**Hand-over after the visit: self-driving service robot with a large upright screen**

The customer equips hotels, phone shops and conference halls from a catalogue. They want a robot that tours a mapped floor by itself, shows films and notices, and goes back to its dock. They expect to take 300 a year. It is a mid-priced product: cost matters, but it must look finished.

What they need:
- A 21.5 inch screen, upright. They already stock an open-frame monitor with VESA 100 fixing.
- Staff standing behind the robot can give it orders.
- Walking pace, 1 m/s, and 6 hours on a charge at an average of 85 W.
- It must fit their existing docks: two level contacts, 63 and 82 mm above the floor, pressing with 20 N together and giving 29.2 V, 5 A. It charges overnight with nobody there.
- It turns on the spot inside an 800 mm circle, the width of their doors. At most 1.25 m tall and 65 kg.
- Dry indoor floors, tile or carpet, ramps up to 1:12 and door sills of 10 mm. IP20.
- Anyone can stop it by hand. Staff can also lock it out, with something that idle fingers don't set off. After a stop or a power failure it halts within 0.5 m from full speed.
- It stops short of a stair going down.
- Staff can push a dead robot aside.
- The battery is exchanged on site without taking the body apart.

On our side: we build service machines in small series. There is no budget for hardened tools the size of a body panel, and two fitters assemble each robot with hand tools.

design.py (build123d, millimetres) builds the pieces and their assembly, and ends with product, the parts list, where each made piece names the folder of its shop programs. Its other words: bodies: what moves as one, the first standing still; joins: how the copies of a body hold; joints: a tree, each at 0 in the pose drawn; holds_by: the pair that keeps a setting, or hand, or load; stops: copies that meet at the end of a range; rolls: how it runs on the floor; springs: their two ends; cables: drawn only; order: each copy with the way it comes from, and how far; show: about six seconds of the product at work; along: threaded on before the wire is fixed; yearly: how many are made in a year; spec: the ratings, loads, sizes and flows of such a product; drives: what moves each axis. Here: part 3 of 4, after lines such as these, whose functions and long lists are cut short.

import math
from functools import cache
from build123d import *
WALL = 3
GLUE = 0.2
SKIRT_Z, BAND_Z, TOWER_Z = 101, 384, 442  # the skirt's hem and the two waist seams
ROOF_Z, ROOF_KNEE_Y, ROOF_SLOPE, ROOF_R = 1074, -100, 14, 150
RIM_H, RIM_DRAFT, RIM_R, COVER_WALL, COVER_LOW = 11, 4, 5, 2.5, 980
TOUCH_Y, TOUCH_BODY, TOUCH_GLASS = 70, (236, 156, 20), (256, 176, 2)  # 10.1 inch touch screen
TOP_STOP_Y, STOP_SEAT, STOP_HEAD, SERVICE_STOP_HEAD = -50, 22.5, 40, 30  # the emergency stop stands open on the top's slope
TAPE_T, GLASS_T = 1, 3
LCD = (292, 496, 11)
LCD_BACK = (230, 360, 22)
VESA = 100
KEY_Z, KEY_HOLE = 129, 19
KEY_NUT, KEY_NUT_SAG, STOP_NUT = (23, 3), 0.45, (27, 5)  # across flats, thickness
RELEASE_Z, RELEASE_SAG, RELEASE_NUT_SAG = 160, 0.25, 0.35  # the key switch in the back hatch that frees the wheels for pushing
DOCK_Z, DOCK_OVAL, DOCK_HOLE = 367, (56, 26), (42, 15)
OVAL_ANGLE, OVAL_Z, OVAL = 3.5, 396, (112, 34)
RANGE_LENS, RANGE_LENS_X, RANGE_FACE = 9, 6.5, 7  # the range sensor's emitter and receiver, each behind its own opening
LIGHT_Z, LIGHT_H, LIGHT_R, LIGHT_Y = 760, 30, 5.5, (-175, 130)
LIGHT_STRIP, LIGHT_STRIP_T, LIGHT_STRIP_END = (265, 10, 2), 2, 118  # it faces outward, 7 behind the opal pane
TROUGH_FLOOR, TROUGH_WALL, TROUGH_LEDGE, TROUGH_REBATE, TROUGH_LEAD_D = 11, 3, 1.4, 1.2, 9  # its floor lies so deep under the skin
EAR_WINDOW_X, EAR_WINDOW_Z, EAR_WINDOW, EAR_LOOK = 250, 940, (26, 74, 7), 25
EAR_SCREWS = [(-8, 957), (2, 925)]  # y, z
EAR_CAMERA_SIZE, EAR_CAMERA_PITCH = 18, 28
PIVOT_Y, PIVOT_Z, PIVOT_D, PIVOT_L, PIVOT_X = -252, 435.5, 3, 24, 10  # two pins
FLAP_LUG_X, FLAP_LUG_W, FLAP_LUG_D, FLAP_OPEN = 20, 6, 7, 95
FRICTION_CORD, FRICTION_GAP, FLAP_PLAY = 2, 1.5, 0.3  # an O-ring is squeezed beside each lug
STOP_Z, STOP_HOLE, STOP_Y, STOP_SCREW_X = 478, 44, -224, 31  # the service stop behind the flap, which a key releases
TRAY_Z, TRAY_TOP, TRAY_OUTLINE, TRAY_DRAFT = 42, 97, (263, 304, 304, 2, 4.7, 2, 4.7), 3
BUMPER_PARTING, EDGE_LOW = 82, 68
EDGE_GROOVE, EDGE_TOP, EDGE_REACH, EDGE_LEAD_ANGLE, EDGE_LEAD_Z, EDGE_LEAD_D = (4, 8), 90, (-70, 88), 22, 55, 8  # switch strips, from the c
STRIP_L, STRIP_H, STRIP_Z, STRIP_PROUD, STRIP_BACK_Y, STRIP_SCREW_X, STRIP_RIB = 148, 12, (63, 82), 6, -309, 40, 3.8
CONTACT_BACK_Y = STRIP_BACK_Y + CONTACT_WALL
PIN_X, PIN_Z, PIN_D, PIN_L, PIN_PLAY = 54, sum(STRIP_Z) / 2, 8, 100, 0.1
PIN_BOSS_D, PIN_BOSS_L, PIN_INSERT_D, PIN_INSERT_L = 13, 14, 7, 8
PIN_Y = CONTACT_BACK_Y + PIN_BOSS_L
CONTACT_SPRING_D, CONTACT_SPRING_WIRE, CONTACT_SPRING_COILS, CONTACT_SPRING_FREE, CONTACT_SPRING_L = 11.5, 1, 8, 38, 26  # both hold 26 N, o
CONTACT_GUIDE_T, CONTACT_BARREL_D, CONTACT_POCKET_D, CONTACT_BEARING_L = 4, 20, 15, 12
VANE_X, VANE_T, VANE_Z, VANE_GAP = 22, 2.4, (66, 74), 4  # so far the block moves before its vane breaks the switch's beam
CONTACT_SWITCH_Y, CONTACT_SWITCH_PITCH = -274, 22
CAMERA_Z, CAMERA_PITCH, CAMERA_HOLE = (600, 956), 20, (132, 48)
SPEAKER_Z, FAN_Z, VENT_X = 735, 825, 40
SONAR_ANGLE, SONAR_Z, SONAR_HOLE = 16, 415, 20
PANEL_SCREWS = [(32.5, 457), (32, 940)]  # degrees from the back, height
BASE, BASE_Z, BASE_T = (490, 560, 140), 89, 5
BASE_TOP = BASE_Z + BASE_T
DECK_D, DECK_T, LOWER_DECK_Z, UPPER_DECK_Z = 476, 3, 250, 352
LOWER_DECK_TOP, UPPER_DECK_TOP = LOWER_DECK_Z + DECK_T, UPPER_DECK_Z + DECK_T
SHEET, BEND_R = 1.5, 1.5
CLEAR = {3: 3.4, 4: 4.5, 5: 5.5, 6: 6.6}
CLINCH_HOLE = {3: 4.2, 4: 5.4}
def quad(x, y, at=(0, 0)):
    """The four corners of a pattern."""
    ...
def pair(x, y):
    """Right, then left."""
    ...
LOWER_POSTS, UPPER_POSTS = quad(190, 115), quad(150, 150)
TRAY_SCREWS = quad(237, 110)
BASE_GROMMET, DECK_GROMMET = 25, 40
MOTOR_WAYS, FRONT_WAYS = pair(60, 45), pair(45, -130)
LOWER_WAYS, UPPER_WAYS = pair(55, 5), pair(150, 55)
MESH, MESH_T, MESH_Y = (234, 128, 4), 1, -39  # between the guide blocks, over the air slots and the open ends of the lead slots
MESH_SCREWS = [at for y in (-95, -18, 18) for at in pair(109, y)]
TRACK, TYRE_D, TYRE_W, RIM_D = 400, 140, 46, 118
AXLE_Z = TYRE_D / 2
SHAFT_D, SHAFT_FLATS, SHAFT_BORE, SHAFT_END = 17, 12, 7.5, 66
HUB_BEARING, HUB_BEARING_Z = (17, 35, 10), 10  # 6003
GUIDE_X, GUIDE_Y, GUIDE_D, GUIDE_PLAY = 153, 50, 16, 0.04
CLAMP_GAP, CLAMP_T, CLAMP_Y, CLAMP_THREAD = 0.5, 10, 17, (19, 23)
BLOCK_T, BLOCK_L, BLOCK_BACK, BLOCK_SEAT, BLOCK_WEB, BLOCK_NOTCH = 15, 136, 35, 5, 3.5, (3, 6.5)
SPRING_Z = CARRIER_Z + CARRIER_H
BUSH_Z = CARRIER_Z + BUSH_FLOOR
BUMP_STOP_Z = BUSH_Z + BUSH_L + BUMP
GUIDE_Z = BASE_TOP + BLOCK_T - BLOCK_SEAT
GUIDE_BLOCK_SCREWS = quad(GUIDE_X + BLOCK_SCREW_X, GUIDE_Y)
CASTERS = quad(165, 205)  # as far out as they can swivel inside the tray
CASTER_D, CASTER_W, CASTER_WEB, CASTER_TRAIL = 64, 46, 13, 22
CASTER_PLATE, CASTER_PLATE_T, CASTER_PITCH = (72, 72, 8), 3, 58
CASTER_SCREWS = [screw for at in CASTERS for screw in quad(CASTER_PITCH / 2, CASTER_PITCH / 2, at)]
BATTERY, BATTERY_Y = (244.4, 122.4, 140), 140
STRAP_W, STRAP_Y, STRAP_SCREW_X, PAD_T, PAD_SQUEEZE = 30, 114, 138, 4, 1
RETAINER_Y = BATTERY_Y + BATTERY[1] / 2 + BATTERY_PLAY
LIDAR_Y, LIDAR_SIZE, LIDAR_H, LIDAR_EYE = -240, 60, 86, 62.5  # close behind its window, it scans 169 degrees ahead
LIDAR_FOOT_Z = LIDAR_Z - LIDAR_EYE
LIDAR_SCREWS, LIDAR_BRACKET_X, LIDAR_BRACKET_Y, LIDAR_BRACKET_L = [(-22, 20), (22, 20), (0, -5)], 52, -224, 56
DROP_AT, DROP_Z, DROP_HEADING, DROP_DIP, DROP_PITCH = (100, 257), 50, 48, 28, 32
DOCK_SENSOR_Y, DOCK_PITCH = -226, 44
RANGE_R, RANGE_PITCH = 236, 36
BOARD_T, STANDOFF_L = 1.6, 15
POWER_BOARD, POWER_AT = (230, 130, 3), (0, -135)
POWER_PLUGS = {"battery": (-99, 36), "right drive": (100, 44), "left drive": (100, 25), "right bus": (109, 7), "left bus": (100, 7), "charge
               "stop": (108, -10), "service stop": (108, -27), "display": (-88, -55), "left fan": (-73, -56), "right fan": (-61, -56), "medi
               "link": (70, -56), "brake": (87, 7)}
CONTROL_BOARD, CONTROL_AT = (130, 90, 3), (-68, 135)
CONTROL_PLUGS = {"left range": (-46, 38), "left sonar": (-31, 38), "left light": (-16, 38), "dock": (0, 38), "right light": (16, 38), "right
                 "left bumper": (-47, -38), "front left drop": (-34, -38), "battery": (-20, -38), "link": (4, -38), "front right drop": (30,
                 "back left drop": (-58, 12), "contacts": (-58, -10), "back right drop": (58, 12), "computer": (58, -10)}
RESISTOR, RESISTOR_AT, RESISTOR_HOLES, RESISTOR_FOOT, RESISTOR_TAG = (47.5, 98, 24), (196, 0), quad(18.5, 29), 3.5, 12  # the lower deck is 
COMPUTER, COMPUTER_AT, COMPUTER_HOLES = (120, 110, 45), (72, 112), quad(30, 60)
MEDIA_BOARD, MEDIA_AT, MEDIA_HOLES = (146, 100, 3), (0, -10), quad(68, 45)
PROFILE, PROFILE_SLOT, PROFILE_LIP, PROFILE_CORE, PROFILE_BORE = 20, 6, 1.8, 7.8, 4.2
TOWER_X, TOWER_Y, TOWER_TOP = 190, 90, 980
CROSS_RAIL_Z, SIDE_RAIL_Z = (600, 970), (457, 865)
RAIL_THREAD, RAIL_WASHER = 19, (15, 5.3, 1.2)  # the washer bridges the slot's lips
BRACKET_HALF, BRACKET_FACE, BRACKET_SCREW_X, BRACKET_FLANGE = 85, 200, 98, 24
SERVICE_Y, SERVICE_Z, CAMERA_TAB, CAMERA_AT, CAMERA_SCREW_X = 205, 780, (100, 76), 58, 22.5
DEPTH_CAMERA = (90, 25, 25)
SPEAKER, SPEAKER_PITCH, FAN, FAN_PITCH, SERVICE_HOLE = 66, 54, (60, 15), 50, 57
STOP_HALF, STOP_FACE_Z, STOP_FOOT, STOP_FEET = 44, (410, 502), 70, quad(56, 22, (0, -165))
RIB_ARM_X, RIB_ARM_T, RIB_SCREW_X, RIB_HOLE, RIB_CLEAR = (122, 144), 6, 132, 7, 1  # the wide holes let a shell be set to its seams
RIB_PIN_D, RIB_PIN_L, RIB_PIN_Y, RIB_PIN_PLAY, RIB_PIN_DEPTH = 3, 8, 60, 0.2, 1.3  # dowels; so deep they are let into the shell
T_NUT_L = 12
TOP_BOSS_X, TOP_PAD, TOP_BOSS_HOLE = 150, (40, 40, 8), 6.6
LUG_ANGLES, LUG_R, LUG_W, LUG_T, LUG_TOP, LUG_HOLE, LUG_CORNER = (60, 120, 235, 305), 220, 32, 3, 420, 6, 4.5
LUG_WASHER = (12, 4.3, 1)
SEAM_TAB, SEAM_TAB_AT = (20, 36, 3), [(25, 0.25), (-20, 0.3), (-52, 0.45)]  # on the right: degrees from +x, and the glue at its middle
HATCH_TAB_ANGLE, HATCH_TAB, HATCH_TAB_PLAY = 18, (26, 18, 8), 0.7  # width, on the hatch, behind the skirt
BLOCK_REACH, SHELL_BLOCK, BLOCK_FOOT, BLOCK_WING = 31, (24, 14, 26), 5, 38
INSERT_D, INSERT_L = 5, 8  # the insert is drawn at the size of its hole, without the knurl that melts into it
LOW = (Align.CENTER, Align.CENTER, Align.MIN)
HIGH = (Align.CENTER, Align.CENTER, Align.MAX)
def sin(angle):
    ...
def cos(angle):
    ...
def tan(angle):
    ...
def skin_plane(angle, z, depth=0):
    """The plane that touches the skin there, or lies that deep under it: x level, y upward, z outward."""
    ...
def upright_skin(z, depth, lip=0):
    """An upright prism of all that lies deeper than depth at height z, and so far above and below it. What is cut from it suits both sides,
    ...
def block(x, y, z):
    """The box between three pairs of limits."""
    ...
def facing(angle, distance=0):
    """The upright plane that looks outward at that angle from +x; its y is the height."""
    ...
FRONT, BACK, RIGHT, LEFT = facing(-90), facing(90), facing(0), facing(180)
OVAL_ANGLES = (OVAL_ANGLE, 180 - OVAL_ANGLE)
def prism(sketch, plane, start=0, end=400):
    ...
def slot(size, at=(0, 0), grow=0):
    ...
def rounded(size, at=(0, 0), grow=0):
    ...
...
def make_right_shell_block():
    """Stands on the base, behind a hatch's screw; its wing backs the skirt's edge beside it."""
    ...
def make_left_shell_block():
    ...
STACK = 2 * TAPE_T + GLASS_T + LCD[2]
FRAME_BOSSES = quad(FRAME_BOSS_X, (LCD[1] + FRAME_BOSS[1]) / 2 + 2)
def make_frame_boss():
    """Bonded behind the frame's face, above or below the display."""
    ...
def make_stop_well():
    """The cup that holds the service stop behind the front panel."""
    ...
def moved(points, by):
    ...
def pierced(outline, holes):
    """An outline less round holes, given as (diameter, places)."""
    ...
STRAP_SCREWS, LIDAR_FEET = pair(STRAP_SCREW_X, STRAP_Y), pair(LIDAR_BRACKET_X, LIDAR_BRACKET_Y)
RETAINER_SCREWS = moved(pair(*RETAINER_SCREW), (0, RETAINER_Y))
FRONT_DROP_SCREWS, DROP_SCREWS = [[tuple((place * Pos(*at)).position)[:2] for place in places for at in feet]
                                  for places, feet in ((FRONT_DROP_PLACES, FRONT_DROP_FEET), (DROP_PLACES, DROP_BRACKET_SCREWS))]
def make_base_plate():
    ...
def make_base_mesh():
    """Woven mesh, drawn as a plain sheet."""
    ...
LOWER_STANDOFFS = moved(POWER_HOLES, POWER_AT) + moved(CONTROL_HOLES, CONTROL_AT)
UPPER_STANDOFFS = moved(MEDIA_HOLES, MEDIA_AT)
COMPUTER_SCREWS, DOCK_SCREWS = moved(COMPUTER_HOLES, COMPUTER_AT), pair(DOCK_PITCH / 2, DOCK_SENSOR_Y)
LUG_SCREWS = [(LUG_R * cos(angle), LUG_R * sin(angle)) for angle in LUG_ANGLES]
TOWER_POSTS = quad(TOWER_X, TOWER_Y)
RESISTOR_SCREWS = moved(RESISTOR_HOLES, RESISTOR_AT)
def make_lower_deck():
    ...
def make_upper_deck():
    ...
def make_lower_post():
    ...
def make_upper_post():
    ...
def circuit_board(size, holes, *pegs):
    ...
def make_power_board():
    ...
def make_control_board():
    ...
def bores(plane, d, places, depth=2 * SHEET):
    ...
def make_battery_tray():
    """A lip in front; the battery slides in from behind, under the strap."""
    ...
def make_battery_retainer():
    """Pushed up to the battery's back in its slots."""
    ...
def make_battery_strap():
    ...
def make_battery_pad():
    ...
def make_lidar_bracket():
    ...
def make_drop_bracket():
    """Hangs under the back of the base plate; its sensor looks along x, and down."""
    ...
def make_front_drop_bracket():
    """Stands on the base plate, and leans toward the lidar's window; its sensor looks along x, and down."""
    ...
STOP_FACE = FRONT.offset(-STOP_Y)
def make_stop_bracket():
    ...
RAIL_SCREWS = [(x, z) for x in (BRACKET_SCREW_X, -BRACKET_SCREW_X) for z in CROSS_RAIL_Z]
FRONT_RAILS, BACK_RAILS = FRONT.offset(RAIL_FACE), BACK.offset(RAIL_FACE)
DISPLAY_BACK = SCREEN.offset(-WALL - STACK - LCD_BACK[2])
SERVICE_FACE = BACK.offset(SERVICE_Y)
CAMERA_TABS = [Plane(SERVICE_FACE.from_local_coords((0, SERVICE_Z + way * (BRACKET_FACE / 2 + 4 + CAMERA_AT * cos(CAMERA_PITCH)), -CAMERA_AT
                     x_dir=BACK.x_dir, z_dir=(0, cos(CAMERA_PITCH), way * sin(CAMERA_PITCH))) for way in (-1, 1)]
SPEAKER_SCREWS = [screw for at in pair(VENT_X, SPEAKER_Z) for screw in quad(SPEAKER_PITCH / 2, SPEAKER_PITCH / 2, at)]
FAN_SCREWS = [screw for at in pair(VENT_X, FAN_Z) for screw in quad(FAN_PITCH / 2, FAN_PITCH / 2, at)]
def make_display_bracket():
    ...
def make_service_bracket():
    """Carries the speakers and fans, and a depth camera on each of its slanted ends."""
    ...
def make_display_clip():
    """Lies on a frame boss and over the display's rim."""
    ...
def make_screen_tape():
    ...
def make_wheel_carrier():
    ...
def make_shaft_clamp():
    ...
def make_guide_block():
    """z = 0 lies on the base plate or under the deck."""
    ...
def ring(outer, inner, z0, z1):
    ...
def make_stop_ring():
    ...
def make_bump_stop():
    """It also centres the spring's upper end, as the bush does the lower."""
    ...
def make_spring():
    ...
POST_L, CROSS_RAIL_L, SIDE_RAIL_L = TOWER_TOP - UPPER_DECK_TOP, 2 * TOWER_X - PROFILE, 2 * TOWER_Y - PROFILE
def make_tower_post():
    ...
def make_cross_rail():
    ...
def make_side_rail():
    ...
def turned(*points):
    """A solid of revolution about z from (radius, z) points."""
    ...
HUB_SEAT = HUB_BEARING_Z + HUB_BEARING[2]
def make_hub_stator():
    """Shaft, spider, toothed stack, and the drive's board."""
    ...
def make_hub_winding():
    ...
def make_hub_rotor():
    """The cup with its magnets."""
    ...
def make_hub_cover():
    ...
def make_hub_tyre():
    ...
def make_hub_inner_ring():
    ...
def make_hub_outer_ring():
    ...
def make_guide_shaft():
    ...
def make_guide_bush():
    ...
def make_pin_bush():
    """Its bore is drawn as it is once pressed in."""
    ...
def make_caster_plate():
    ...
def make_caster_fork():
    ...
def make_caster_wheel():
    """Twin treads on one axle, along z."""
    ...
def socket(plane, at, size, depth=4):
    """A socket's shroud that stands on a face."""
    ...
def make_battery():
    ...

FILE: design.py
def make_lidar():
    with BuildPart() as lidar:
        extrude(rounded((LIDAR_SIZE, LIDAR_SIZE, 5)), amount=46)
        add(turned((0, 46), (28, 46), (24, LIDAR_H - 8), (26, LIDAR_H - 8), (26, LIDAR_H), (0, LIDAR_H)))
        add(socket(BACK.offset(LIDAR_SIZE / 2), (0, 16), (14, 14)))
        add(bores(Plane.XY, 3, LIDAR_SCREWS, 7), mode=Mode.SUBTRACT)
    return lidar.part


def make_drop_sensor():
    """Hangs from z = 0 and looks down."""
    with BuildPart() as sensor:
        add(prism(pierced(slot((DROP_PITCH + 10, 12)), [(CLEAR[3], pair(DROP_PITCH / 2, 0))]), Plane.XY, -2, 0))
        add(prism(rounded((22, 13, 2)), Plane.XY, -13, -2))
        add(bores(Plane.XY.offset(-13), 6, pair(5, 0), 1), mode=Mode.SUBTRACT)
    return sensor.part


def make_contact_switch():
    """Hangs from z = 0; its beam crosses the slot."""
    with BuildPart() as switch:
        add(prism(pierced(slot((CONTACT_SWITCH_PITCH + 8, 8)), [(CLEAR[3], pair(CONTACT_SWITCH_PITCH / 2, 0))]), Plane.XY, -3, 0))
        add(block((-7.5, 7.5), (-3.5, 3.5), (-19, -3)))
        add(block((-2.5, 2.5), (-4, 4), (-19, -9)), mode=Mode.SUBTRACT)
    return switch.part


def make_dock_sensor():
    with BuildPart() as sensor:
        extrude(pierced(slot((DOCK_PITCH + 10, 12)), [(CLEAR[3], pair(DOCK_PITCH / 2, 0))]), amount=2)
        extrude(rounded((34, 18, 2)), amount=20)
        add([prism(disc(5, (x, DOCK_Z - UPPER_DECK_TOP)), FRONT, 9, 13) for x in (-10, 0, 10)])
    return sensor.part


def make_range_sensor():
    """Looks along z; z = 0 is the face of its lugs."""
    with BuildPart() as sensor:
        add(prism(pierced(slot((RANGE_PITCH + 7, 8)), [(2.4, pair(RANGE_PITCH / 2, 0))]), Plane.XY, -2, 0))
        add(prism(rounded((28, 15, 2)), Plane.XY, -8, RANGE_FACE))
        add(bores(Plane.XY.offset(RANGE_FACE), RANGE_LENS, pair(RANGE_LENS_X, 0), 1), mode=Mode.SUBTRACT)
    return sensor.part


def make_sonar():
    """Its rubber sleeve has a barb behind the wall."""
    r, barb = SONAR_HOLE / 2, -WALL - 0.4
    return turned((0, -22), (r - 1.5, -22), (r - 0.5, -10), (r + 0.7, barb - 1), (r + 0.7, barb), (r, barb), (r, 0), (12, 0), (12, 1.2), (8, 2), (8, 1.2), (0, 1.2))


def make_ear_camera():
    """Looks along z from z = 0."""
    half = EAR_CAMERA_SIZE / 2
    with BuildPart() as camera:
        add([block((-half, half), (-half, half), (-26, -6)), ring(12, 0, -6, 0)])
        add(prism(pierced(slot((EAR_CAMERA_PITCH + 7, 8), (0, -16)), [(2.4, pair(EAR_CAMERA_PITCH / 2, -16))]), RIGHT, half - 2, half))
    return camera.part


def make_depth_camera():
    with BuildPart() as camera:
        extrude(slot(DEPTH_CAMERA[:2]), amount=DEPTH_CAMERA[2])
        add(bores(Plane.XY, 3, pair(CAMERA_SCREW_X, 0), 6) + bores(Plane.XY.offset(DEPTH_CAMERA[2]), 10, [(x, 0) for x in (-32, -17, 3, 32)], 1), mode=Mode.SUBTRACT)
    return camera.part


COMPUTER_PORTS = {name: (-48 + 32 * (k % 4), 13 + 17 * (k // 4)) for k, name in
                  enumerate(("lower camera", "upper camera", "lidar", "power", "left ear", "right ear", "media", "control"))}


def make_computer():
    with BuildPart() as computer:
        extrude(rounded((*COMPUTER[:2], 4)), amount=COMPUTER[2] - 7)
        with Locations((0, 0, COMPUTER[2] - 7)):
            with GridLocations(9, 0, 13, 1):
                Box(2.5, COMPUTER[1] - 10, 7, align=LOW)
        extrude(pierced(rounded((80, COMPUTER[1] + 22, 4)), [(CLEAR[3], COMPUTER_HOLES)]), amount=2)
        add([socket(BACK.offset(COMPUTER[1] / 2), at, (15, 9)) for at in COMPUTER_PORTS.values()])  # they face the back hatch
    return computer.part


MEDIA_PORTS = {"power": (-52, -38), "display": (-20, -38), "antenna": (30, -38), "network": (56, 0), "touch": (0, 20), "left speaker": (-40, 40), "right speaker": (40, 40)}
MEDIA_PORT_H = 8


def make_media_board():
    with BuildPart() as board:
        add(circuit_board(MEDIA_BOARD, MEDIA_HOLES))
        add([socket(Plane.XY.offset(BOARD_T), at, (14, 9), MEDIA_PORT_H) for at in MEDIA_PORTS.values()])
        with Locations((0, -8, BOARD_T)):
            Box(36, 30, 3, align=LOW)
            with GridLocations(5, 0, 7, 1):
                Box(1.5, 30, 14, align=LOW)
    return board.part


def make_lcd_panel():
    """z = 0 is its face."""
    with BuildPart() as panel:
        add(prism(rounded((*LCD[:2], 2)), Plane.XY, -LCD[2], 0))
    return panel.part


DISPLAY_PORTS = {"power": -55, "video": -20}


def make_lcd_case():
    """z = 0 is the panel's back."""
    with BuildPart() as case:
        add(prism(rounded((*LCD_BACK[:2], 6)), Plane.XY, -LCD_BACK[2], 0))
        add([socket(FRONT.offset(LCD_BACK[1] / 2), (x, -LCD_BACK[2] / 2), (16, 9)) for x in DISPLAY_PORTS.values()])
        add(bores(Plane.XY.offset(-LCD_BACK[2]), 4, quad(VESA / 2, VESA / 2), 10), mode=Mode.SUBTRACT)  # VESA 100
    return case.part


def make_cover_glass():
    with BuildPart() as glass:
        extrude(rounded((*LCD[:2], 3)), amount=GLASS_T)
    return glass.part


def make_touch_screen():
    with BuildPart() as screen:
        extrude(rounded((*TOUCH_GLASS[:2], 10)), amount=TOUCH_GLASS[2])
        add(prism(rounded((*TOUCH_BODY[:2], 6)), Plane.XY, -TOUCH_BODY[2], 0))
    return screen.part


def make_antenna():
    with BuildPart() as antenna:
        add([prism(rounded((100, 22, 2)), Plane.XY, -1, 0), prism(disc(6), Plane.XY, -4, 0)])
    return antenna.part


def make_speaker():
    with BuildPart() as speaker:
        extrude(pierced(rounded((SPEAKER, SPEAKER, 6)), [(CLEAR[3], quad(SPEAKER_PITCH / 2, SPEAKER_PITCH / 2))]), amount=1.5)
        add(turned((0, -28), (20, -28), (20, -14), (27.5, -2), (27.5, 0), (30, 0), (30, 4), (0, 4)))
        add(turned((0, -3), (8, -6), (26, 3), (26, 4), (0, 4)), mode=Mode.SUBTRACT)
    return speaker.part


def make_fan():
    with BuildPart() as fan:
        with BuildSketch():
            add(pierced(rounded((FAN[0], FAN[0], 4)), [(SERVICE_HOLE, [(0, 0)]), (CLEAR[3], quad(FAN_PITCH / 2, FAN_PITCH / 2))]))
        extrude(amount=FAN[1])
        add(ring(26, 0, 0, FAN[1] - 1))
        with PolarLocations(20.5, 4):
            Box(17, 2.5, 2, align=LOW)
        with Locations((0, 0, FAN[1] / 2 + 1)):
            with PolarLocations(19.5, 7):
                Box(15, 11, 1, rotation=(40, 0, 0))
    return fan.part


def make_light_strip():
    """Its adhesive back lies on the trough's floor."""
    back = TROUGH_FLOOR - GLUE / 2
    with BuildPart() as strip:
        add(prism(rounded(LIGHT_STRIP, (LIGHT_STRIP_END - LIGHT_STRIP[0] / 2, LIGHT_Z)), RIGHT, 100))
        add(upright_skin(LIGHT_Z, back - LIGHT_STRIP_T), mode=Mode.INTERSECT)
        add(upright_skin(LIGHT_Z, back), mode=Mode.SUBTRACT)
    return strip.part


def make_switch_strip():
    return edge_band(EDGE_GROOVE[1] - 0.1, EDGE_GROOVE[0] + 0.1, EDGE_LOW, EDGE_TOP - 0.1)


def mushroom(head):
    """z = 0 is the panel's face."""
    r = head / 2
    return turned((0, -38), (10.5, -38), (10.5, -16), (11, -16), (11, 0), (14, 0), (14, 6), (8, 8), (8, 15), (r, 17), (r, 23), (r - 4, 26), (0, 27))


def make_stop_button():
    return mushroom(STOP_HEAD)


def make_service_stop_button():
    with BuildPart() as button:
        add(mushroom(SERVICE_STOP_HEAD))
        add(block((-0.9, 0.9), (-4, 4), (17, 27)), mode=Mode.SUBTRACT)
    return button.part


def make_key_switch():
    """z = 0 is the panel's face."""
    with BuildPart() as switch:
        add(turned((0, -26), (8, -26), (8, -14), (KEY_HOLE / 2 - 0.05, -14), (KEY_HOLE / 2 - 0.05, 0), (11, 0), (11, 1.5), (9, 3), (7, 3), (7, 2), (5.5, 2), (5.5, 3), (0, 3)))
        add(block((-0.9, 0.9), (-4, 4), (-6, 3)), mode=Mode.SUBTRACT)
    return switch.part


def make_release_switch():
    """z = 0 is the panel's face."""
    with BuildPart() as switch:
        add(turned((0, -42), (10.5, -42), (10.5, -16), (11, -16), (11, 0), (14, 0), (14, 2), (12, 4), (7, 4), (7, 3), (5.5, 3), (5.5, 4), (0, 4)))
        add(block((-0.9, 0.9), (-4, 4), (-6, 4)), mode=Mode.SUBTRACT)
    return switch.part


def make_brake_resistor():
    """A ribbed aluminium housing on a flange, with a tag at each end."""
    width, length, high = RESISTOR
    with BuildPart() as resistor:
        extrude(pierced(rounded((width, length, 2)), [(CLEAR[4], RESISTOR_HOLES)]), amount=RESISTOR_FOOT)
        Box(26, length, high, align=LOW)
        with Locations((0, 0, high)):
            with GridLocations(4, 0, 6, 1):
                Box(2, length, 2, align=HIGH, mode=Mode.SUBTRACT)
        add(prism(disc(4, (0, high / 2)), BACK, -length / 2 - RESISTOR_TAG, length / 2 + RESISTOR_TAG))
    return resistor.part


def make_ring_terminal():
    """Its barrel stands up beside the screw's head."""
    with BuildPart() as terminal:
        add(prism(pierced(slot((16, 8), (4, 0)), [(4.3, [(0, 0)])]), Plane.XY, 0, 0.8))
        add(prism(disc(5.5, (8, 0)), Plane.XY, 0, 12))
    return terminal.part


def grommet(hole, sheet):
    r = hole / 2
    return turned((r - 3, -2.5), (r + 1.5, -2.5), (r + 1.5, 0), (r, 0), (r, sheet), (r + 3, sheet), (r + 3, sheet + 2.5), (r - 3, sheet + 2.5))


def make_base_grommet():
    return grommet(BASE_GROMMET, BASE_T)


def make_deck_grommet():
    return grommet(DECK_GROMMET, DECK_T)


# ---------------------------------------------------------------- standard parts
def with_socket(screw, top, key, depth):
    with BuildPart() as keyed:
        add(screw)
        with BuildSketch(Plane.XY.offset(top)):
            RegularPolygon(key / 2, 6, major_radius=False)
        extrude(amount=-depth, mode=Mode.SUBTRACT)
    return keyed.part


def shank(d, length):
    return [(0, -length), (0.38 * d, -length), (d / 2, 0.12 * d - length)]


@cache
def make_cap_screw(d, length):  # ISO 4762
    head, key = {3: (5.5, 2.5), 4: (7, 3), 5: (8.5, 4), 6: (10, 5)}[d]
    return with_socket(turned(*shank(d, length), (d / 2, 0), (head / 2, 0), (head / 2, 0.9 * d), (0.45 * head, d), (0, d)), d, key, 0.55 * d)


@cache
def make_button_screw(d, length):  # ISO 7380
    r, high = 0.95 * d, 0.55 * d
    return with_socket(turned(*shank(d, length), (d / 2, 0), (r, 0), (r, 0.15 * high), (0.9 * r, 0.4 * high), (0.4 * r, high), (0, high)), high, 0.6 * d, 0.6 * high)


@cache
def make_countersunk_screw():  # ISO 10642 M4x12
    return with_socket(turned(*shank(4, 12), (2, -2.48), (4.48, 0), (0, 0)), 0, 2.5, 1.76)


@cache
def make_tapping_screw(d, length):
    r, high = 0.95 * d, 0.83 * d
    with BuildPart() as screw:
        add(turned((0, -length), (0.1 * d, -length), (d / 2, 0.8 * d - length), (d / 2, 0), (r, 0), (r, 0.58 * high), (0.67 * r, high), (0, high)))
        with Locations((0, 0, high)):
            with PolarLocations(0, 2, angular_range=180):
                Box(d, 0.2 * d, 0.5 * high, align=HIGH, mode=Mode.SUBTRACT)
    return screw.part


@cache
def make_nut(d, across, high):
    with BuildPart() as nut:
        with BuildSketch():
            RegularPolygon(across / 2, 6, major_radius=False)
            Circle(d / 2, mode=Mode.SUBTRACT)
        extrude(amount=high)
    return nut.part


def make_rail_washer():  # ISO 7093 M5
    return ring(*RAIL_WASHER[:2], 0, RAIL_WASHER[2])

def make_t_nut():
    """For a 6 mm slot; z = 0 lies under the slot's lips, and x along it."""
    side = [(3.2, -3.6), (5, -1.8), (5, 0), (PROFILE_SLOT / 2 - 0.1, 0), (PROFILE_SLOT / 2 - 0.1, 1.4)]
    with BuildPart() as nut:
        with BuildSketch(Plane.YZ):
            Polygon(*side, *[(-y, z) for y, z in side[::-1]], align=None)
        extrude(amount=T_NUT_L / 2, both=True)
        Hole(2.5)
    return nut.part


def make_guide_pin():  # ISO 7379 8 x 100; z = 0 is its shoulder
    return with_socket(turned(*shank(6, 11), (3, 0), (PIN_D / 2, 0), (PIN_D / 2, PIN_L), (6.5, PIN_L), (6.5, PIN_L + 5.5), (0, PIN_L + 5.5)), PIN_L + 5.5, 4, 3.3)


def make_lug_washer():  # ISO 7093 M4
    return ring(*LUG_WASHER[:2], 0, LUG_WASHER[2])


def make_terminal_washer():  # DIN 137 M4
    return ring(9, 4.3, 0, 0.5)


def make_pin_insert():
    return ring(PIN_INSERT_D, 6, -PIN_INSERT_L, 0)


@cache
def make_clinch_nut(d):
    body, high = {3: (6.3, 1.5), 4: (7.9, 2)}[d]
    return turned((d / 2, -0.9), (CLINCH_HOLE[d] / 2, -0.9), (CLINCH_HOLE[d] / 2, 0), (body / 2, 0), (body / 2, high), (d / 2, high))


def make_standoff():
    return ring(CLINCH_HOLE[3], 3, 0, STANDOFF_L)


def make_insert():
    return ring(INSERT_D, 4, -INSERT_L, 0)


def make_friction_ring():
    with BuildPart() as o_ring:
        Torus((PIVOT_D + FRICTION_CORD) / 2, FRICTION_CORD / 2)
    return o_ring.part


def dowel(d, length):  # ISO 2338
    r = d / 2
    return turned((0, 0), (r - 0.3, 0), (r, 0.3), (r, length - 0.3), (r - 0.3, length), (0, length))


def make_flap_pin():
    return dowel(PIVOT_D, PIVOT_L)


def make_rib_pin():
    return dowel(RIB_PIN_D, RIB_PIN_L)


# ---------------------------------------------------------------- places
UP, DOWN, BACKWARD, FORWARD, RIGHTWARD, LEFTWARD = (0, 0, 1), (0, 0, -1), (0, 1, 0), (0, -1, 0), (1, 0, 0), (-1, 0, 0)
HERE = Location()
SIDES = [HERE, Rot(0, 0, 180)]  # right, left
OVER = Rot(180, 0, 0)


def spots(points, z, turn=HERE):
    return [Pos(x, y, z) * turn for x, y in points]


def on(plane, points=((0, 0),), z=0, turn=HERE):
    return [plane.location * place for place in spots(points, z, turn)]


def both_sides(places):
    return [side * place for side in SIDES for place in places]


def flipped(z):
    """The other side's place for a piece that is alike above and below that height."""
    return Pos(0, 0, z) * Rot(0, 180, 0) * Pos(0, 0, -z)


HUBS = both_sides([Plane((TRACK / 2, 0, AXLE_Z), x_dir=BACKWARD, z_dir=LEFTWARD).location])
HUB_BEARINGS = [hub * Pos(0, 0, z) for hub in HUBS for z in (-HUB_SEAT, HUB_BEARING_Z)]
GUIDES = quad(GUIDE_X, GUIDE_Y)
GUIDE_BLOCKS = both_sides([Pos(GUIDE_X, 0, BASE_TOP), Pos(GUIDE_X, 0, LOWER_DECK_Z) * OVER])
CLAMP_Z = AXLE_Z - SHAFT_FLATS / 2 - CLAMP_T
GUIDE_SCREW_DEPTH = BLOCK_T - BLOCK_SEAT - BLOCK_WEB
CASTER_PLACES = spots(CASTERS, 0)
CASTER_AXLES = [(x, y + CASTER_TRAIL, CASTER_D / 2) for x, y in CASTERS]
BATTERY_Z = BASE_TOP + SHEET
STRIP_BACK, CONTACT_BACK, PIN_SEAT = BACK.offset(STRIP_BACK_Y), BACK.offset(CONTACT_BACK_Y), BACK.offset(PIN_Y)
TERMINALS, STRIP_SCREWS = [(0, z) for z in STRIP_Z], [at for z in STRIP_Z for at in pair(STRIP_SCREW_X, z)]
CONTACT_GUIDE_Z = BASE_Z - CONTACT_GUIDE_T
PIN_BUSHES = [place for along in (CONTACT_SPRING_L, PIN_L - CONTACT_BEARING_L) for place in on(PIN_SEAT, PINS[1:], along)]
DROP_FACES = [Plane(place * face.location) for places, face in ((FRONT_DROP_PLACES, FRONT_DROP_FACE), (DROP_PLACES, DROP_FACE)) for place in places]
DROP_LUGS = [place for face in DROP_FACES for place in on(face, pair(DROP_PITCH / 2, 0))]
BOARD_Z, MEDIA_Z = LOWER_DECK_Z + STANDOFF_L, UPPER_DECK_Z + STANDOFF_L
CROSS_RAILS = [Plane((-CROSS_RAIL_L / 2, y, z), x_dir=DOWN, z_dir=RIGHTWARD).location for y in (-TOWER_Y, TOWER_Y) for z in CROSS_RAIL_Z]
SIDE_RAILS = [Plane((x, -SIDE_RAIL_L / 2, z), x_dir=RIGHTWARD, z_dir=BACKWARD).location for x in (TOWER_X, -TOWER_X) for z in SIDE_RAIL_Z]
POST_FACE = TOWER_X + PROFILE / 2
CROSS_SCREWS = [place for side in (RIGHT, LEFT) for place in on(side, [(y, z) for y in (-TOWER_Y, TOWER_Y) for z in CROSS_RAIL_Z], POST_FACE)]
SIDE_SCREWS = [place for rails in (FRONT_RAILS, BACK_RAILS) for place in on(rails, [(x, z) for x in (-TOWER_X, TOWER_X) for z in SIDE_RAIL_Z])]
T_NUTS = [place for rails in (FRONT_RAILS, BACK_RAILS) for z in CROSS_RAIL_Z for place in on(rails, pair(BRACKET_SCREW_X, z) + pair(RIB_SCREW_X, z), -PROFILE_LIP)]
BRACKET_SCREWS = [place for rails in (FRONT_RAILS, BACK_RAILS) for place in on(rails, RAIL_SCREWS, SHEET)]
RIB_SCREWS = [place for side in (1, -1) for rails in (FRONT_RAILS, BACK_RAILS) for place in on(rails, [(side * rails.x_dir.X * RIB_SCREW_X, z) for z in CROSS_RAIL_Z], RIB_ARM_T)]
RIB_PINS = [turn * pin.location * Pos(0, 0, 1 - RIB_PIN_L) for z in CROSS_RAIL_Z for turn in (HERE, flipped(z)) for pin in rib_pins(z)]
TOP_BOSSES = (TOP_BOSS_X, -TOP_BOSS_X, 0)  # the third, in front only, takes the blow on the stop button
TOP_BOSS_SCREWS = spots([(x, -TOWER_Y) for x in TOP_BOSSES] + pair(TOP_BOSS_X, TOWER_Y), TOWER_TOP - PROFILE, OVER)
OVALS = [Rot(0, 0, angle) for angle in OVAL_ANGLES]
RANGE_PLANES = [Plane(facing(angle, RANGE_R).from_local_coords((0, OVAL_Z)), x_dir=facing(angle).x_dir, z_dir=facing(angle).z_dir) for angle in OVAL_ANGLES]
LEFT_EAR_CAMERA = Plane((-EAR_WINDOW_X, EAR_CAMERA.origin.Y, EAR_CAMERA.origin.Z), x_dir=LEFTWARD, z_dir=EAR_CAMERA.z_dir)
EAR_CAMERAS = [EAR_CAMERA, LEFT_EAR_CAMERA]
SCREW_BACK = Rot(0, -90, 0)
EAR_SCREW_PLACES = [Plane((side * (shell_inside(y, z) - 0.1), y, z), z_dir=(-side, 0, 0)).location for side in (1, -1) for y, z in EAR_SCREWS]
CLIP_PLACES = [SCREEN.location * Pos(x, y, -WALL - STACK - SHEET) * Rot(0, 0, 0 if y > 0 else 180) for x, y in FRAME_BOSSES]
STOP_PLANE = Plane(STOP_FACE.from_local_coords((0, STOP_Z)), x_dir=FRONT.x_dir, z_dir=FRONT.z_dir)
FAN_PLANE = SERVICE_FACE.offset(-SHEET - FAN[1])
ANTENNA_AT = (0, -165, ROOF_Z + RIM_H - COVER_WALL - 0.1)
FRICTION_X = FLAP_LUG_X + (FLAP_LUG_W + FRICTION_GAP) / 2
PANEL_TAB_TURNS = [0, 2 * PANEL_SCREWS[0][0]]
SEAM_TABS = [skin_plane(angle, TOWER_Z, WALL + glue + SEAM_TAB[2]) for right, glue in SEAM_TAB_AT for angle in (right, 180 - right)]
CAMERA_WINDOWS = [skin_plane(90, z, WALL + GLUE / 2) for z in CAMERA_Z]
HATCH_TAB_ANGLES = [middle + way * HATCH_TAB_ANGLE for middle in (-90, 90) for way in (1, -1)]
SERVICE_NUTS = on(SERVICE_FACE, SPEAKER_SCREWS, -SHEET, OVER) + on(SERVICE_FACE, FAN_SCREWS)
ON_WASHER = Pos(0, 0, RAIL_WASHER[2])

if __name__ == "__main__":
    cap, button, tapping = make_cap_screw, make_button_screw, make_tapping_screw
    stator, winding, rotor, hub_cover, tyre = make_hub_stator(), make_hub_winding(), make_hub_rotor(), make_hub_cover(), make_hub_tyre()
    inner_ring, outer_ring, carrier, clamp, guide_block = make_hub_inner_ring(), make_hub_outer_ring(), make_wheel_carrier(), make_shaft_clamp(), make_guide_block()
    guide, bush, stop_ring, bump_stop, spring = make_guide_shaft(), make_guide_bush(), make_stop_ring(), make_bump_stop(), make_spring()
    caster_plate, caster_fork, caster_wheel = make_caster_plate(), make_caster_fork(), make_caster_wheel()
    lower_post, upper_post, tower_post, cross_rail, side_rail = make_lower_post(), make_upper_post(), make_tower_post(), make_cross_rail(), make_side_rail()
    base_grommet, deck_grommet, standoff, insert, t_nut = make_base_grommet(), make_deck_grommet(), make_standoff(), make_insert(), make_t_nut()
    strip, terminal, switch_strip, drop_sensor, pin_bush = make_charging_strip(), make_ring_terminal(), make_switch_strip(), make_drop_sensor(), make_pin_bush()
    drop_bracket, guide_pin, pin_insert, contact_spring, terminal_washer = make_drop_bracket(), make_guide_pin(), make_pin_insert(), make_contact_spring(), make_terminal_washer()
    waist_lug, hatch_tab, oval, range_sensor, sonar = make_waist_lug(), make_hatch_tab(), make_side_oval(), make_range_sensor(), make_sonar()
    seam_tab, lug_washer, front_boss, back_boss, lower_tab = make_seam_tab(), make_lug_washer(), make_front_top_boss(), make_back_top_boss(), make_lower_panel_tab()
    lower_rib, upper_rib, rib_pin, front_drop_bracket, light_trough = make_lower_rib(), make_upper_rib(), make_rib_pin(), make_front_drop_bracket(), make_light_trough()
    light_bar, light_strip, ear_window, ear_camera = make_light_bar(), make_light_strip(), make_ear_window(), make_ear_camera()
    frame_boss, clip, tape, speaker, fan, depth_camera = make_frame_boss(), make_display_clip(), make_screen_tape(), make_speaker(), make_fan(), make_depth_camera()
    right_block, left_block, friction_ring, flap_pin, rail_washer = make_right_shell_block(), make_left_shell_block(), make_friction_ring(), make_flap_pin(), make_rail_washer()

    assembly = Compound(children=[
        Pos(0, 0, BASE_Z) * make_base_plate(),  # Base plate-1
        Pos(0, 0, BASE_TOP) * make_base_mesh(),  # Base mesh-1
        *[p * cap(4, 6) for p in spots(MESH_SCREWS, BASE_TOP + MESH_T + LUG_WASHER[2])],  # Mesh screw
        *[p * base_grommet for p in spots(MOTOR_WAYS + FRONT_WAYS, BASE_Z)],  # Base grommet
        *[p * caster_plate for p in CASTER_PLACES],  # Caster plate
        *[p * caster_fork for p in CASTER_PLACES],  # Caster fork
        *[Location(at, (0, 90, 0)) * caster_wheel for at in CASTER_AXLES],  # Caster wheel
        *[p * cap(5, 8) for p in spots(CASTER_SCREWS, BASE_Z - CASTER_PLATE_T, OVER)],  # Caster screw
        *[p * front_drop_bracket for p in FRONT_DROP_PLACES],  # Front drop bracket
        *[p * drop_bracket for p in DROP_PLACES],  # Drop bracket
        *[p.location * drop_sensor for p in DROP_FACES],  # Drop sensor
        *[p * Pos(0, 0, -2) * OVER * cap(3, 6) for p in DROP_LUGS],  # Drop sensor screw
        *[p * cap(3, 6) for p in spots(FRONT_DROP_SCREWS, BASE_TOP + SHEET) + spots(DROP_SCREWS, BASE_Z - SHEET, OVER)],  # Drop bracket screw
        HERE * make_base_tray(),  # Base tray-1
        *[p * button(4, 8) for p in spots(TRAY_SCREWS, TRAY_TOP)],  # Tray screw
        *[p * stator for p in HUBS],  # Hub stator
        *[p * winding for p in HUBS],  # Hub winding
        *[p * inner_ring for p in HUB_BEARINGS],  # Hub bearing inner ring
        *[p * outer_ring for p in HUB_BEARINGS],  # Hub bearing outer ring
        *[p * rotor for p in HUBS],  # Hub rotor
        *[p * hub_cover for p in HUBS],  # Hub cover
        *[p * tyre for p in HUBS],  # Hub tyre
        *[p * carrier for p in both_sides([Pos(GUIDE_X, 0, AXLE_Z)])],  # Wheel carrier
        *[p * clamp for p in both_sides([Pos(GUIDE_X, 0, CLAMP_Z)])],  # Shaft clamp
        *[p * cap(6, 25) for p in spots(quad(GUIDE_X, CLAMP_Y), CLAMP_Z, OVER)],  # Clamp screw
        *[p * bush for p in spots(GUIDES, BUSH_Z)],  # Guide bush
        *[p * guide for p in spots(GUIDES, GUIDE_Z)],  # Guide shaft
        *[p * stop_ring for p in spots(GUIDES, BASE_TOP + BLOCK_T)],  # Stop ring
        *[p * bump_stop for p in spots(GUIDES, BUMP_STOP_Z)],  # Bump stop
        *[p * spring for p in spots(GUIDES, SPRING_Z)],  # Spring
        *[p * guide_block for p in GUIDE_BLOCKS],  # Guide block
        *[p * cap(6, 16) for p in spots(GUIDES, BASE_TOP + GUIDE_SCREW_DEPTH, OVER) + spots(GUIDES, LOWER_DECK_Z - GUIDE_SCREW_DEPTH)],  # Guide screw
        *[p * cap(5, 16) for p in spots(GUIDE_BLOCK_SCREWS, BASE_Z, OVER) + spots(GUIDE_BLOCK_SCREWS, LOWER_DECK_TOP)],  # Block screw
        HERE * make_contact_block(),  # Contact block-1
        *[Pos(0, STRIP_BACK_Y, z) * strip for z in STRIP_Z],  # Charging strip
        *[p * terminal for p in on(STRIP_BACK, TERMINALS)],  # Ring terminal
        *[p * terminal_washer for p in on(STRIP_BACK, TERMINALS, 0.8)],  # Terminal washer
        *[p * cap(4, 8) for p in on(STRIP_BACK, TERMINALS, 1.3)],  # Terminal screw
        *[p * cap(4, 10) for p in on(CONTACT_BACK, STRIP_SCREWS)],  # Strip screw
        *[p * pin_insert for p in on(PIN_SEAT, PINS)],  # Pin insert
        *[p * guide_pin for p in on(PIN_SEAT, PINS)],  # Guide pin
        *[p * contact_spring for p in on(PIN_SEAT, PINS)],  # Contact spring
        HERE * make_contact_guide(),  # Contact guide-1
        *[p * pin_bush for p in PIN_BUSHES],  # Pin bush
        *[p * cap(4, 8) for p in spots(CONTACT_SCREWS, CONTACT_GUIDE_Z, OVER)],  # Contact guide screw
        Pos(VANE_X, CONTACT_SWITCH_Y, CONTACT_GUIDE_Z) * make_contact_switch(),  # Contact switch-1
        *[p * cap(3, 10) for p in spots(CONTACT_SWITCH_SCREWS, CONTACT_GUIDE_Z - 3, OVER)],  # Contact switch screw
        HERE * make_bumper(),  # Bumper-1
        *[p * switch_strip for p in (HERE, flipped((EDGE_LOW + EDGE_TOP - 0.1) / 2))],  # Switch strip
        *[p * right_block for p in SIDES],  # Right shell block
        *[p * left_block for p in SIDES],  # Left shell block
        *[p * cap(4, 12) for p in spots(BLOCK_SCREWS, TRAY_TOP + BLOCK_FOOT)],  # Shell block screw
        Pos(0, BATTERY_Y, BASE_TOP) * make_battery_tray(),  # Battery tray-1
        Pos(0, BATTERY_Y, BATTERY_Z) * make_battery(),  # Battery-1
        Pos(0, STRAP_Y, BATTERY_Z + BATTERY[2] - PAD_SQUEEZE) * make_battery_pad(),  # Battery pad-1
        Pos(0, STRAP_Y, BATTERY_Z) * make_battery_strap(),  # Battery strap-1
        *[p * cap(4, 8) for p in spots(STRAP_SCREWS, BATTERY_Z + SHEET)],  # Strap screw
        Pos(0, RETAINER_Y, BASE_TOP) * make_battery_retainer(),  # Battery retainer-1
        *[p * cap(4, 6) for p in spots(RETAINER_SCREWS, BASE_TOP + SHEET)],  # Retainer screw
        Pos(0, LIDAR_BRACKET_Y, BASE_TOP) * make_lidar_bracket(),  # Lidar bracket-1
        Pos(0, LIDAR_Y, LIDAR_FOOT_Z) * make_lidar(),  # Lidar-1
        *[p * cap(3, 6) for p in spots(moved(LIDAR_SCREWS, (0, LIDAR_Y)), LIDAR_FOOT_Z - SHEET, OVER)],  # Lidar screw
        *[p * cap(4, 6) for p in spots(LIDAR_FEET, BASE_TOP + SHEET)],  # Lidar bracket screw
        *[p * lower_post for p in spots(LOWER_POSTS, BASE_TOP)],  # Lower post
        *[p * upper_post for p in spots(UPPER_POSTS, LOWER_DECK_TOP)],  # Upper post
        *[p * cap(6, 16) for p in spots(LOWER_POSTS, BASE_Z, OVER) + spots(LOWER_POSTS, LOWER_DECK_TOP) + spots(UPPER_POSTS, LOWER_DECK_Z, OVER) + spots(UPPER_POSTS, UPPER_DECK_TOP)],  # Post screw
        Pos(0, 0, LOWER_DECK_Z) * make_lower_deck(),  # Lower deck-1
        Pos(0, 0, UPPER_DECK_Z) * make_upper_deck(),  # Upper deck-1
        *[p * deck_grommet for p in spots(LOWER_WAYS, LOWER_DECK_Z) + spots(UPPER_WAYS, UPPER_DECK_Z)],  # Deck grommet
        *[p * standoff for p in spots(LOWER_STANDOFFS, LOWER_DECK_Z) + spots(UPPER_STANDOFFS, UPPER_DECK_Z)],  # Standoff
        *[p * make_clinch_nut(3) for p in spots(COMPUTER_SCREWS, LOWER_DECK_Z, OVER) + spots(DOCK_SCREWS, UPPER_DECK_Z, OVER) + SERVICE_NUTS + [p * Pos(0, 0, SHEET) for p in DROP_LUGS]],  # Small clinch nut
        *[p * make_clinch_nut(4) for p in spots(LUG_SCREWS + STOP_FEET, UPPER_DECK_Z, OVER) + spots(RESISTOR_SCREWS, LOWER_DECK_Z, OVER)],  # Clinch nut
        Pos(*RESISTOR_AT, LOWER_DECK_TOP) * make_brake_resistor(),  # Brake resistor-1
        *[p * cap(4, 10) for p in spots(RESISTOR_SCREWS, LOWER_DECK_TOP + RESISTOR_FOOT)],  # Resistor screw
        Pos(*POWER_AT, BOARD_Z) * make_power_board(),  # Power board-1
        Pos(*CONTROL_AT, BOARD_Z) * make_control_board(),  # Control board-1
        Pos(*MEDIA_AT, MEDIA_Z) * make_media_board(),  # Media board-1
        *[p * cap(3, 8) for p in spots(LOWER_STANDOFFS, BOARD_Z + BOARD_T) + spots(UPPER_STANDOFFS, MEDIA_Z + BOARD_T)],  # Board screw
        Pos(*COMPUTER_AT, LOWER_DECK_TOP) * make_computer(),  # Computer-1
        *[p * cap(3, 8) for p in spots(COMPUTER_SCREWS, LOWER_DECK_TOP + 2)],  # Computer screw
        Pos(0, DOCK_SENSOR_Y, UPPER_DECK_TOP) * make_dock_sensor(),  # Dock sensor-1
        *[p * cap(3, 8) for p in spots(DOCK_SCREWS, UPPER_DECK_TOP + 2)],  # Dock sensor screw
        *[p * tower_post for p in spots(TOWER_POSTS, UPPER_DECK_TOP)],  # Tower post
        *[p * cross_rail for p in CROSS_RAILS],  # Cross rail
        *[p * side_rail for p in SIDE_RAILS],  # Side rail
        *[p * t_nut for p in T_NUTS],  # T-nut
        *[p * rail_washer for p in CROSS_SCREWS + SIDE_SCREWS + BRACKET_SCREWS + RIB_SCREWS + TOP_BOSS_SCREWS],  # Rail washer
        *[p * ON_WASHER * button(5, 35) for p in CROSS_SCREWS + SIDE_SCREWS],  # Rail screw
        *[p * cap(5, 16) for p in spots(TOWER_POSTS, UPPER_DECK_Z, OVER)],  # Tower screw
        HERE * make_skirt(),  # Skirt-1
        *[Rot(0, 0, angle) * waist_lug for angle in LUG_ANGLES],  # Waist lug
        *[p * oval for p in OVALS],  # Side oval
        *[p.location * range_sensor for p in RANGE_PLANES],  # Range sensor
        *[p * tapping(2.2, 9.5) for plane in RANGE_PLANES for p in on(plane, pair(RANGE_PITCH / 2, 0), -2, OVER)],  # Range sensor screw
        HERE * make_dock_window(),  # Dock window-1
        HERE * make_waist_band(),  # Waist band-1
        *[p.location * seam_tab for p in SEAM_TABS],  # Seam tab
        *[p * lug_washer for p in spots(LUG_SCREWS, UPPER_DECK_TOP + LUG_T) + spots(MESH_SCREWS, BASE_TOP + MESH_T)],  # Lug washer
        *[p * button(4, 10) for p in spots(LUG_SCREWS, UPPER_DECK_TOP + LUG_T + LUG_WASHER[2])],  # Lug screw
        *[p.location * sonar for p in SONAR_PLANES],  # Sonar
        HERE * make_flap_pocket(),  # Flap pocket-1
        HERE * make_stop_flap(),  # Stop flap-1
        *[Location((side * PIVOT_X, PIVOT_Y, PIVOT_Z), (0, side * 90, 0)) * flap_pin for side in (1, -1)],  # Flap pin
        *[Location((side * FRICTION_X, PIVOT_Y, PIVOT_Z), (0, 90, 0)) * friction_ring for side in (1, -1)],  # Friction ring
        HERE * make_hatch(),  # Hatch-1
        HERE * make_lidar_window(),  # Lidar window-1
        Rot(0, 0, 180) * make_back_hatch(),  # Back hatch-1
        *[Rot(0, 0, angle) * hatch_tab for angle in HATCH_TAB_ANGLES],  # Hatch tab
        KEY_PLANE.location * make_key_switch(),  # Key switch-1
        KEY_PLANE.location * Pos(0, 0, -WALL - KEY_NUT[1] - KEY_NUT_SAG) * make_nut(KEY_HOLE - 0.1, *KEY_NUT),  # Key switch nut-1
        RELEASE_PLANE.location * Pos(0, 0, RELEASE_SAG) * make_release_switch(),  # Release switch-1
        RELEASE_PLANE.location * Pos(0, 0, -WALL - STOP_NUT[1] - RELEASE_NUT_SAG) * make_nut(22, *STOP_NUT),  # Release switch nut-1
        *[p.location * Pos(0, 0, -WALL - 0.2) * insert for p in HATCH_SCREWS + BACK_HATCH_SCREWS + BACK_SCREWS],  # Insert
        *[p.location * Pos(0, 0, -0.12) * make_countersunk_screw() for p in HATCH_SCREWS + BACK_HATCH_SCREWS + BACK_SCREWS],  # Shell screw
        HERE * make_stop_bracket(),  # Stop bracket-1
        *[p * cap(4, 8) for p in spots(STOP_FEET, UPPER_DECK_TOP + SHEET)],  # Stop bracket screw
        HERE * make_front_panel(),  # Front panel-1
        HERE * make_stop_well(),  # Stop well-1
        *[p * tapping(2.9, 9.5) for p in on(STOP_PLANE, pair(STOP_SCREW_X, 0), -SHEET, OVER)],  # Stop well screw
        STOP_PLANE.location * Pos(0, 0, 3) * make_service_stop_button(),  # Service stop button-1
        TOP_STOP.location * make_stop_button(),  # Stop button-1
        *[p * make_nut(22, *STOP_NUT) for p in on(STOP_PLANE, z=-SHEET - STOP_NUT[1]) + on(TOP_STOP, z=-COVER_WALL - STOP_NUT[1])],  # Stop button nut
        HERE * make_top_cover(),  # Top cover-1
        *[Pos(x, 0, 0) * front_boss for x in TOP_BOSSES],  # Front top boss
        *[Pos(x, 0, 0) * back_boss for x in TOP_BOSSES[:2]],  # Back top boss
        *[p * ON_WASHER * tapping(4.8, 32) for p in TOP_BOSS_SCREWS],  # Top boss screw
        TOUCH.location * Pos(0, 0, 0.1) * make_touch_screen(),  # Touch screen-1
        Pos(*ANTENNA_AT) * make_antenna(),  # Antenna-1
        HERE * make_right_shell(),  # Right shell-1
        HERE * make_left_shell(),  # Left shell-1
        *[p * lower_rib for p in (HERE, flipped(CROSS_RAIL_Z[0]))],  # Lower rib
        *[p * upper_rib for p in (HERE, flipped(CROSS_RAIL_Z[1]))],  # Upper rib
        *[p * rib_pin for p in RIB_PINS],  # Rib pin
        *[p * ON_WASHER * button(5, 12) for p in RIB_SCREWS],  # Rib screw
        *[Rot(0, 0, turn) * lower_tab for turn in PANEL_TAB_TURNS],  # Lower panel tab
        HERE * make_right_panel_tab(),  # Right panel tab-1
        HERE * make_left_panel_tab(),  # Left panel tab-1
        *[p * light_bar for p in (HERE, flipped(LIGHT_Z))],  # Light bar
        *[p * light_trough for p in (HERE, flipped(LIGHT_Z))],  # Light trough
        *[p * light_strip for p in (HERE, flipped(LIGHT_Z))],  # Light strip
        HERE * make_right_ear(),  # Right ear-1
        HERE * make_left_ear(),  # Left ear-1
        *[Pos(x, 0, 0) * ear_window for x in (0, -2 * EAR_WINDOW_X)],  # Ear window
        *[p.location * ear_camera for p in EAR_CAMERAS],  # Ear camera
        *[p.location * Pos(EAR_CAMERA_SIZE / 2 - 2, way * EAR_CAMERA_PITCH / 2, -16) * SCREW_BACK * tapping(2.2, 9.5) for p in EAR_CAMERAS for way in (1, -1)],  # Ear camera screw
        *[p * tapping(4.8, 16) for p in EAR_SCREW_PLACES],  # Ear screw

        HERE * make_display_bracket(),  # Display bracket-1
        SCREEN.location * make_screen_frame(),  # Screen frame-1
        *[p * frame_boss for p in on(SCREEN, FRAME_BOSSES, -WALL)],  # Frame boss
        *[SCREEN.location * Pos(0, 0, -WALL - z) * tape for z in (TAPE_T, 2 * TAPE_T + GLASS_T)],  # Screen tape
        SCREEN.location * Pos(0, 0, -WALL - TAPE_T - GLASS_T) * make_cover_glass(),  # Cover glass-1
        SCREEN.location * Pos(0, 0, LCD[2] - WALL - STACK) * make_lcd_panel(),  # LCD panel-1
        SCREEN.location * Pos(0, 0, -WALL - STACK) * make_lcd_case(),  # LCD case-1
        *[p * clip for p in CLIP_PLACES],  # Display clip
        *[p * OVER * tapping(2.9, 9.5) for p in CLIP_PLACES],  # Clip screw
        *[p * cap(4, 8) for p in on(DISPLAY_BACK, quad(VESA / 2, VESA / 2), -SHEET, OVER)],  # Display screw
        HERE * make_service_bracket(),  # Service bracket-1
        *[p * ON_WASHER * button(5, 8) for p in BRACKET_SCREWS],  # Bracket screw
        *[p * speaker for p in on(SERVICE_FACE, pair(VENT_X, SPEAKER_Z))],  # Speaker
        *[p * button(3, 6) for p in on(SERVICE_FACE, SPEAKER_SCREWS, 1.5)],  # Speaker screw
        *[p * fan for p in on(FAN_PLANE, pair(VENT_X, FAN_Z))],  # Fan
        *[p * cap(3, 20) for p in on(FAN_PLANE, FAN_SCREWS, 0, OVER)],  # Fan screw
        *[p.location * depth_camera for p in CAMERA_TABS],  # Depth camera
        *[p * cap(3, 6) for tab in CAMERA_TABS for p in on(tab, pair(CAMERA_SCREW_X, 0), -SHEET, OVER)],  # Depth camera screw
        HERE * make_back_panel(),  # Back panel-1
        CAMERA_WINDOWS[0].location * make_lower_camera_window(),  # Lower camera window-1
        CAMERA_WINDOWS[1].location * make_upper_camera_window(),  # Upper camera window-1
    ])


# ---------------------------------------------------------------- harness
def lead(d, finish, *corners, start="chassis"):
    """A cable through its corners, each rounded to 3.5 diameters."""
    points = [Vector(c) for c in corners]
    ways = [(b - a).normalized() for a, b in zip(points, points[1:])]
    through = [(points[0], ways[0])]
    for corner, a, b in zip(points[1:], ways, ways[1:]):
        reach = 3.5 * d * tan(a.get_angle(b) / 2)
        through += [(corner - a * reach, a), (corner + b * reach, b)]
    through.append((points[-1], ways[-1]))
    if start != "chassis":
        through = through[:1] + through[4:]  # its first two bends hang free, as a loop for the slide's travel
    return {"d": d, "finish": finish, "through": [[start if k == 0 else "chassis", [round(v, 2) for v in p], [round(v, 4) for v in w]] for k, (p, w) in enumerate(through)]}


def lane(way, angle, radius=11):
    """A cable's own place in a grommet."""
    return way[0] + radius * cos(angle), way[1] + radius * sin(angle)


def via(place, *heights):
    return [(*place, z) for z in heights]


def plug(at, plugs, name, z):
    """Down into a board's socket, from height z."""
    return via(moved([plugs[name]], at)[0], z, BOARD_Z + BOARD_T)


def power(name, z):
    return plug(POWER_AT, POWER_PLUGS, name, z)


def control(name, z):
    return plug(CONTROL_AT, CONTROL_PLUGS, name, z)


def media(name, z):
    return via(moved([MEDIA_PORTS[name]], MEDIA_AT)[0], z, MEDIA_Z + BOARD_T + MEDIA_PORT_H)


def computer(name, z):
    """Over the case at height z, and into a socket on its back."""
    x, high = COMPUTER_PORTS[name]
    x, face = COMPUTER_AT[0] - x, COMPUTER_AT[1] + COMPUTER[1] / 2 + 4
    return via((x, face + 34 - high / 2), z, LOWER_DECK_TOP + high) + [(x, face, LOWER_DECK_TOP + high)]


def out_of(plane, at, run):
    """From a socket on a unit's back, straight out."""
    return [plane.from_local_coords(at), plane.from_local_coords(Vector(at) + Vector(run))]


def level(corners, place, z):
    """On to a lane at the height of the last corner, then along it to z."""
    return [*corners, *via(place, Vector(corners[-1]).Z, z)]


def up_to(corners, z):
    """Straight up from the last corner."""
    return [*corners, (corners[-1].X, corners[-1].Y, z)]
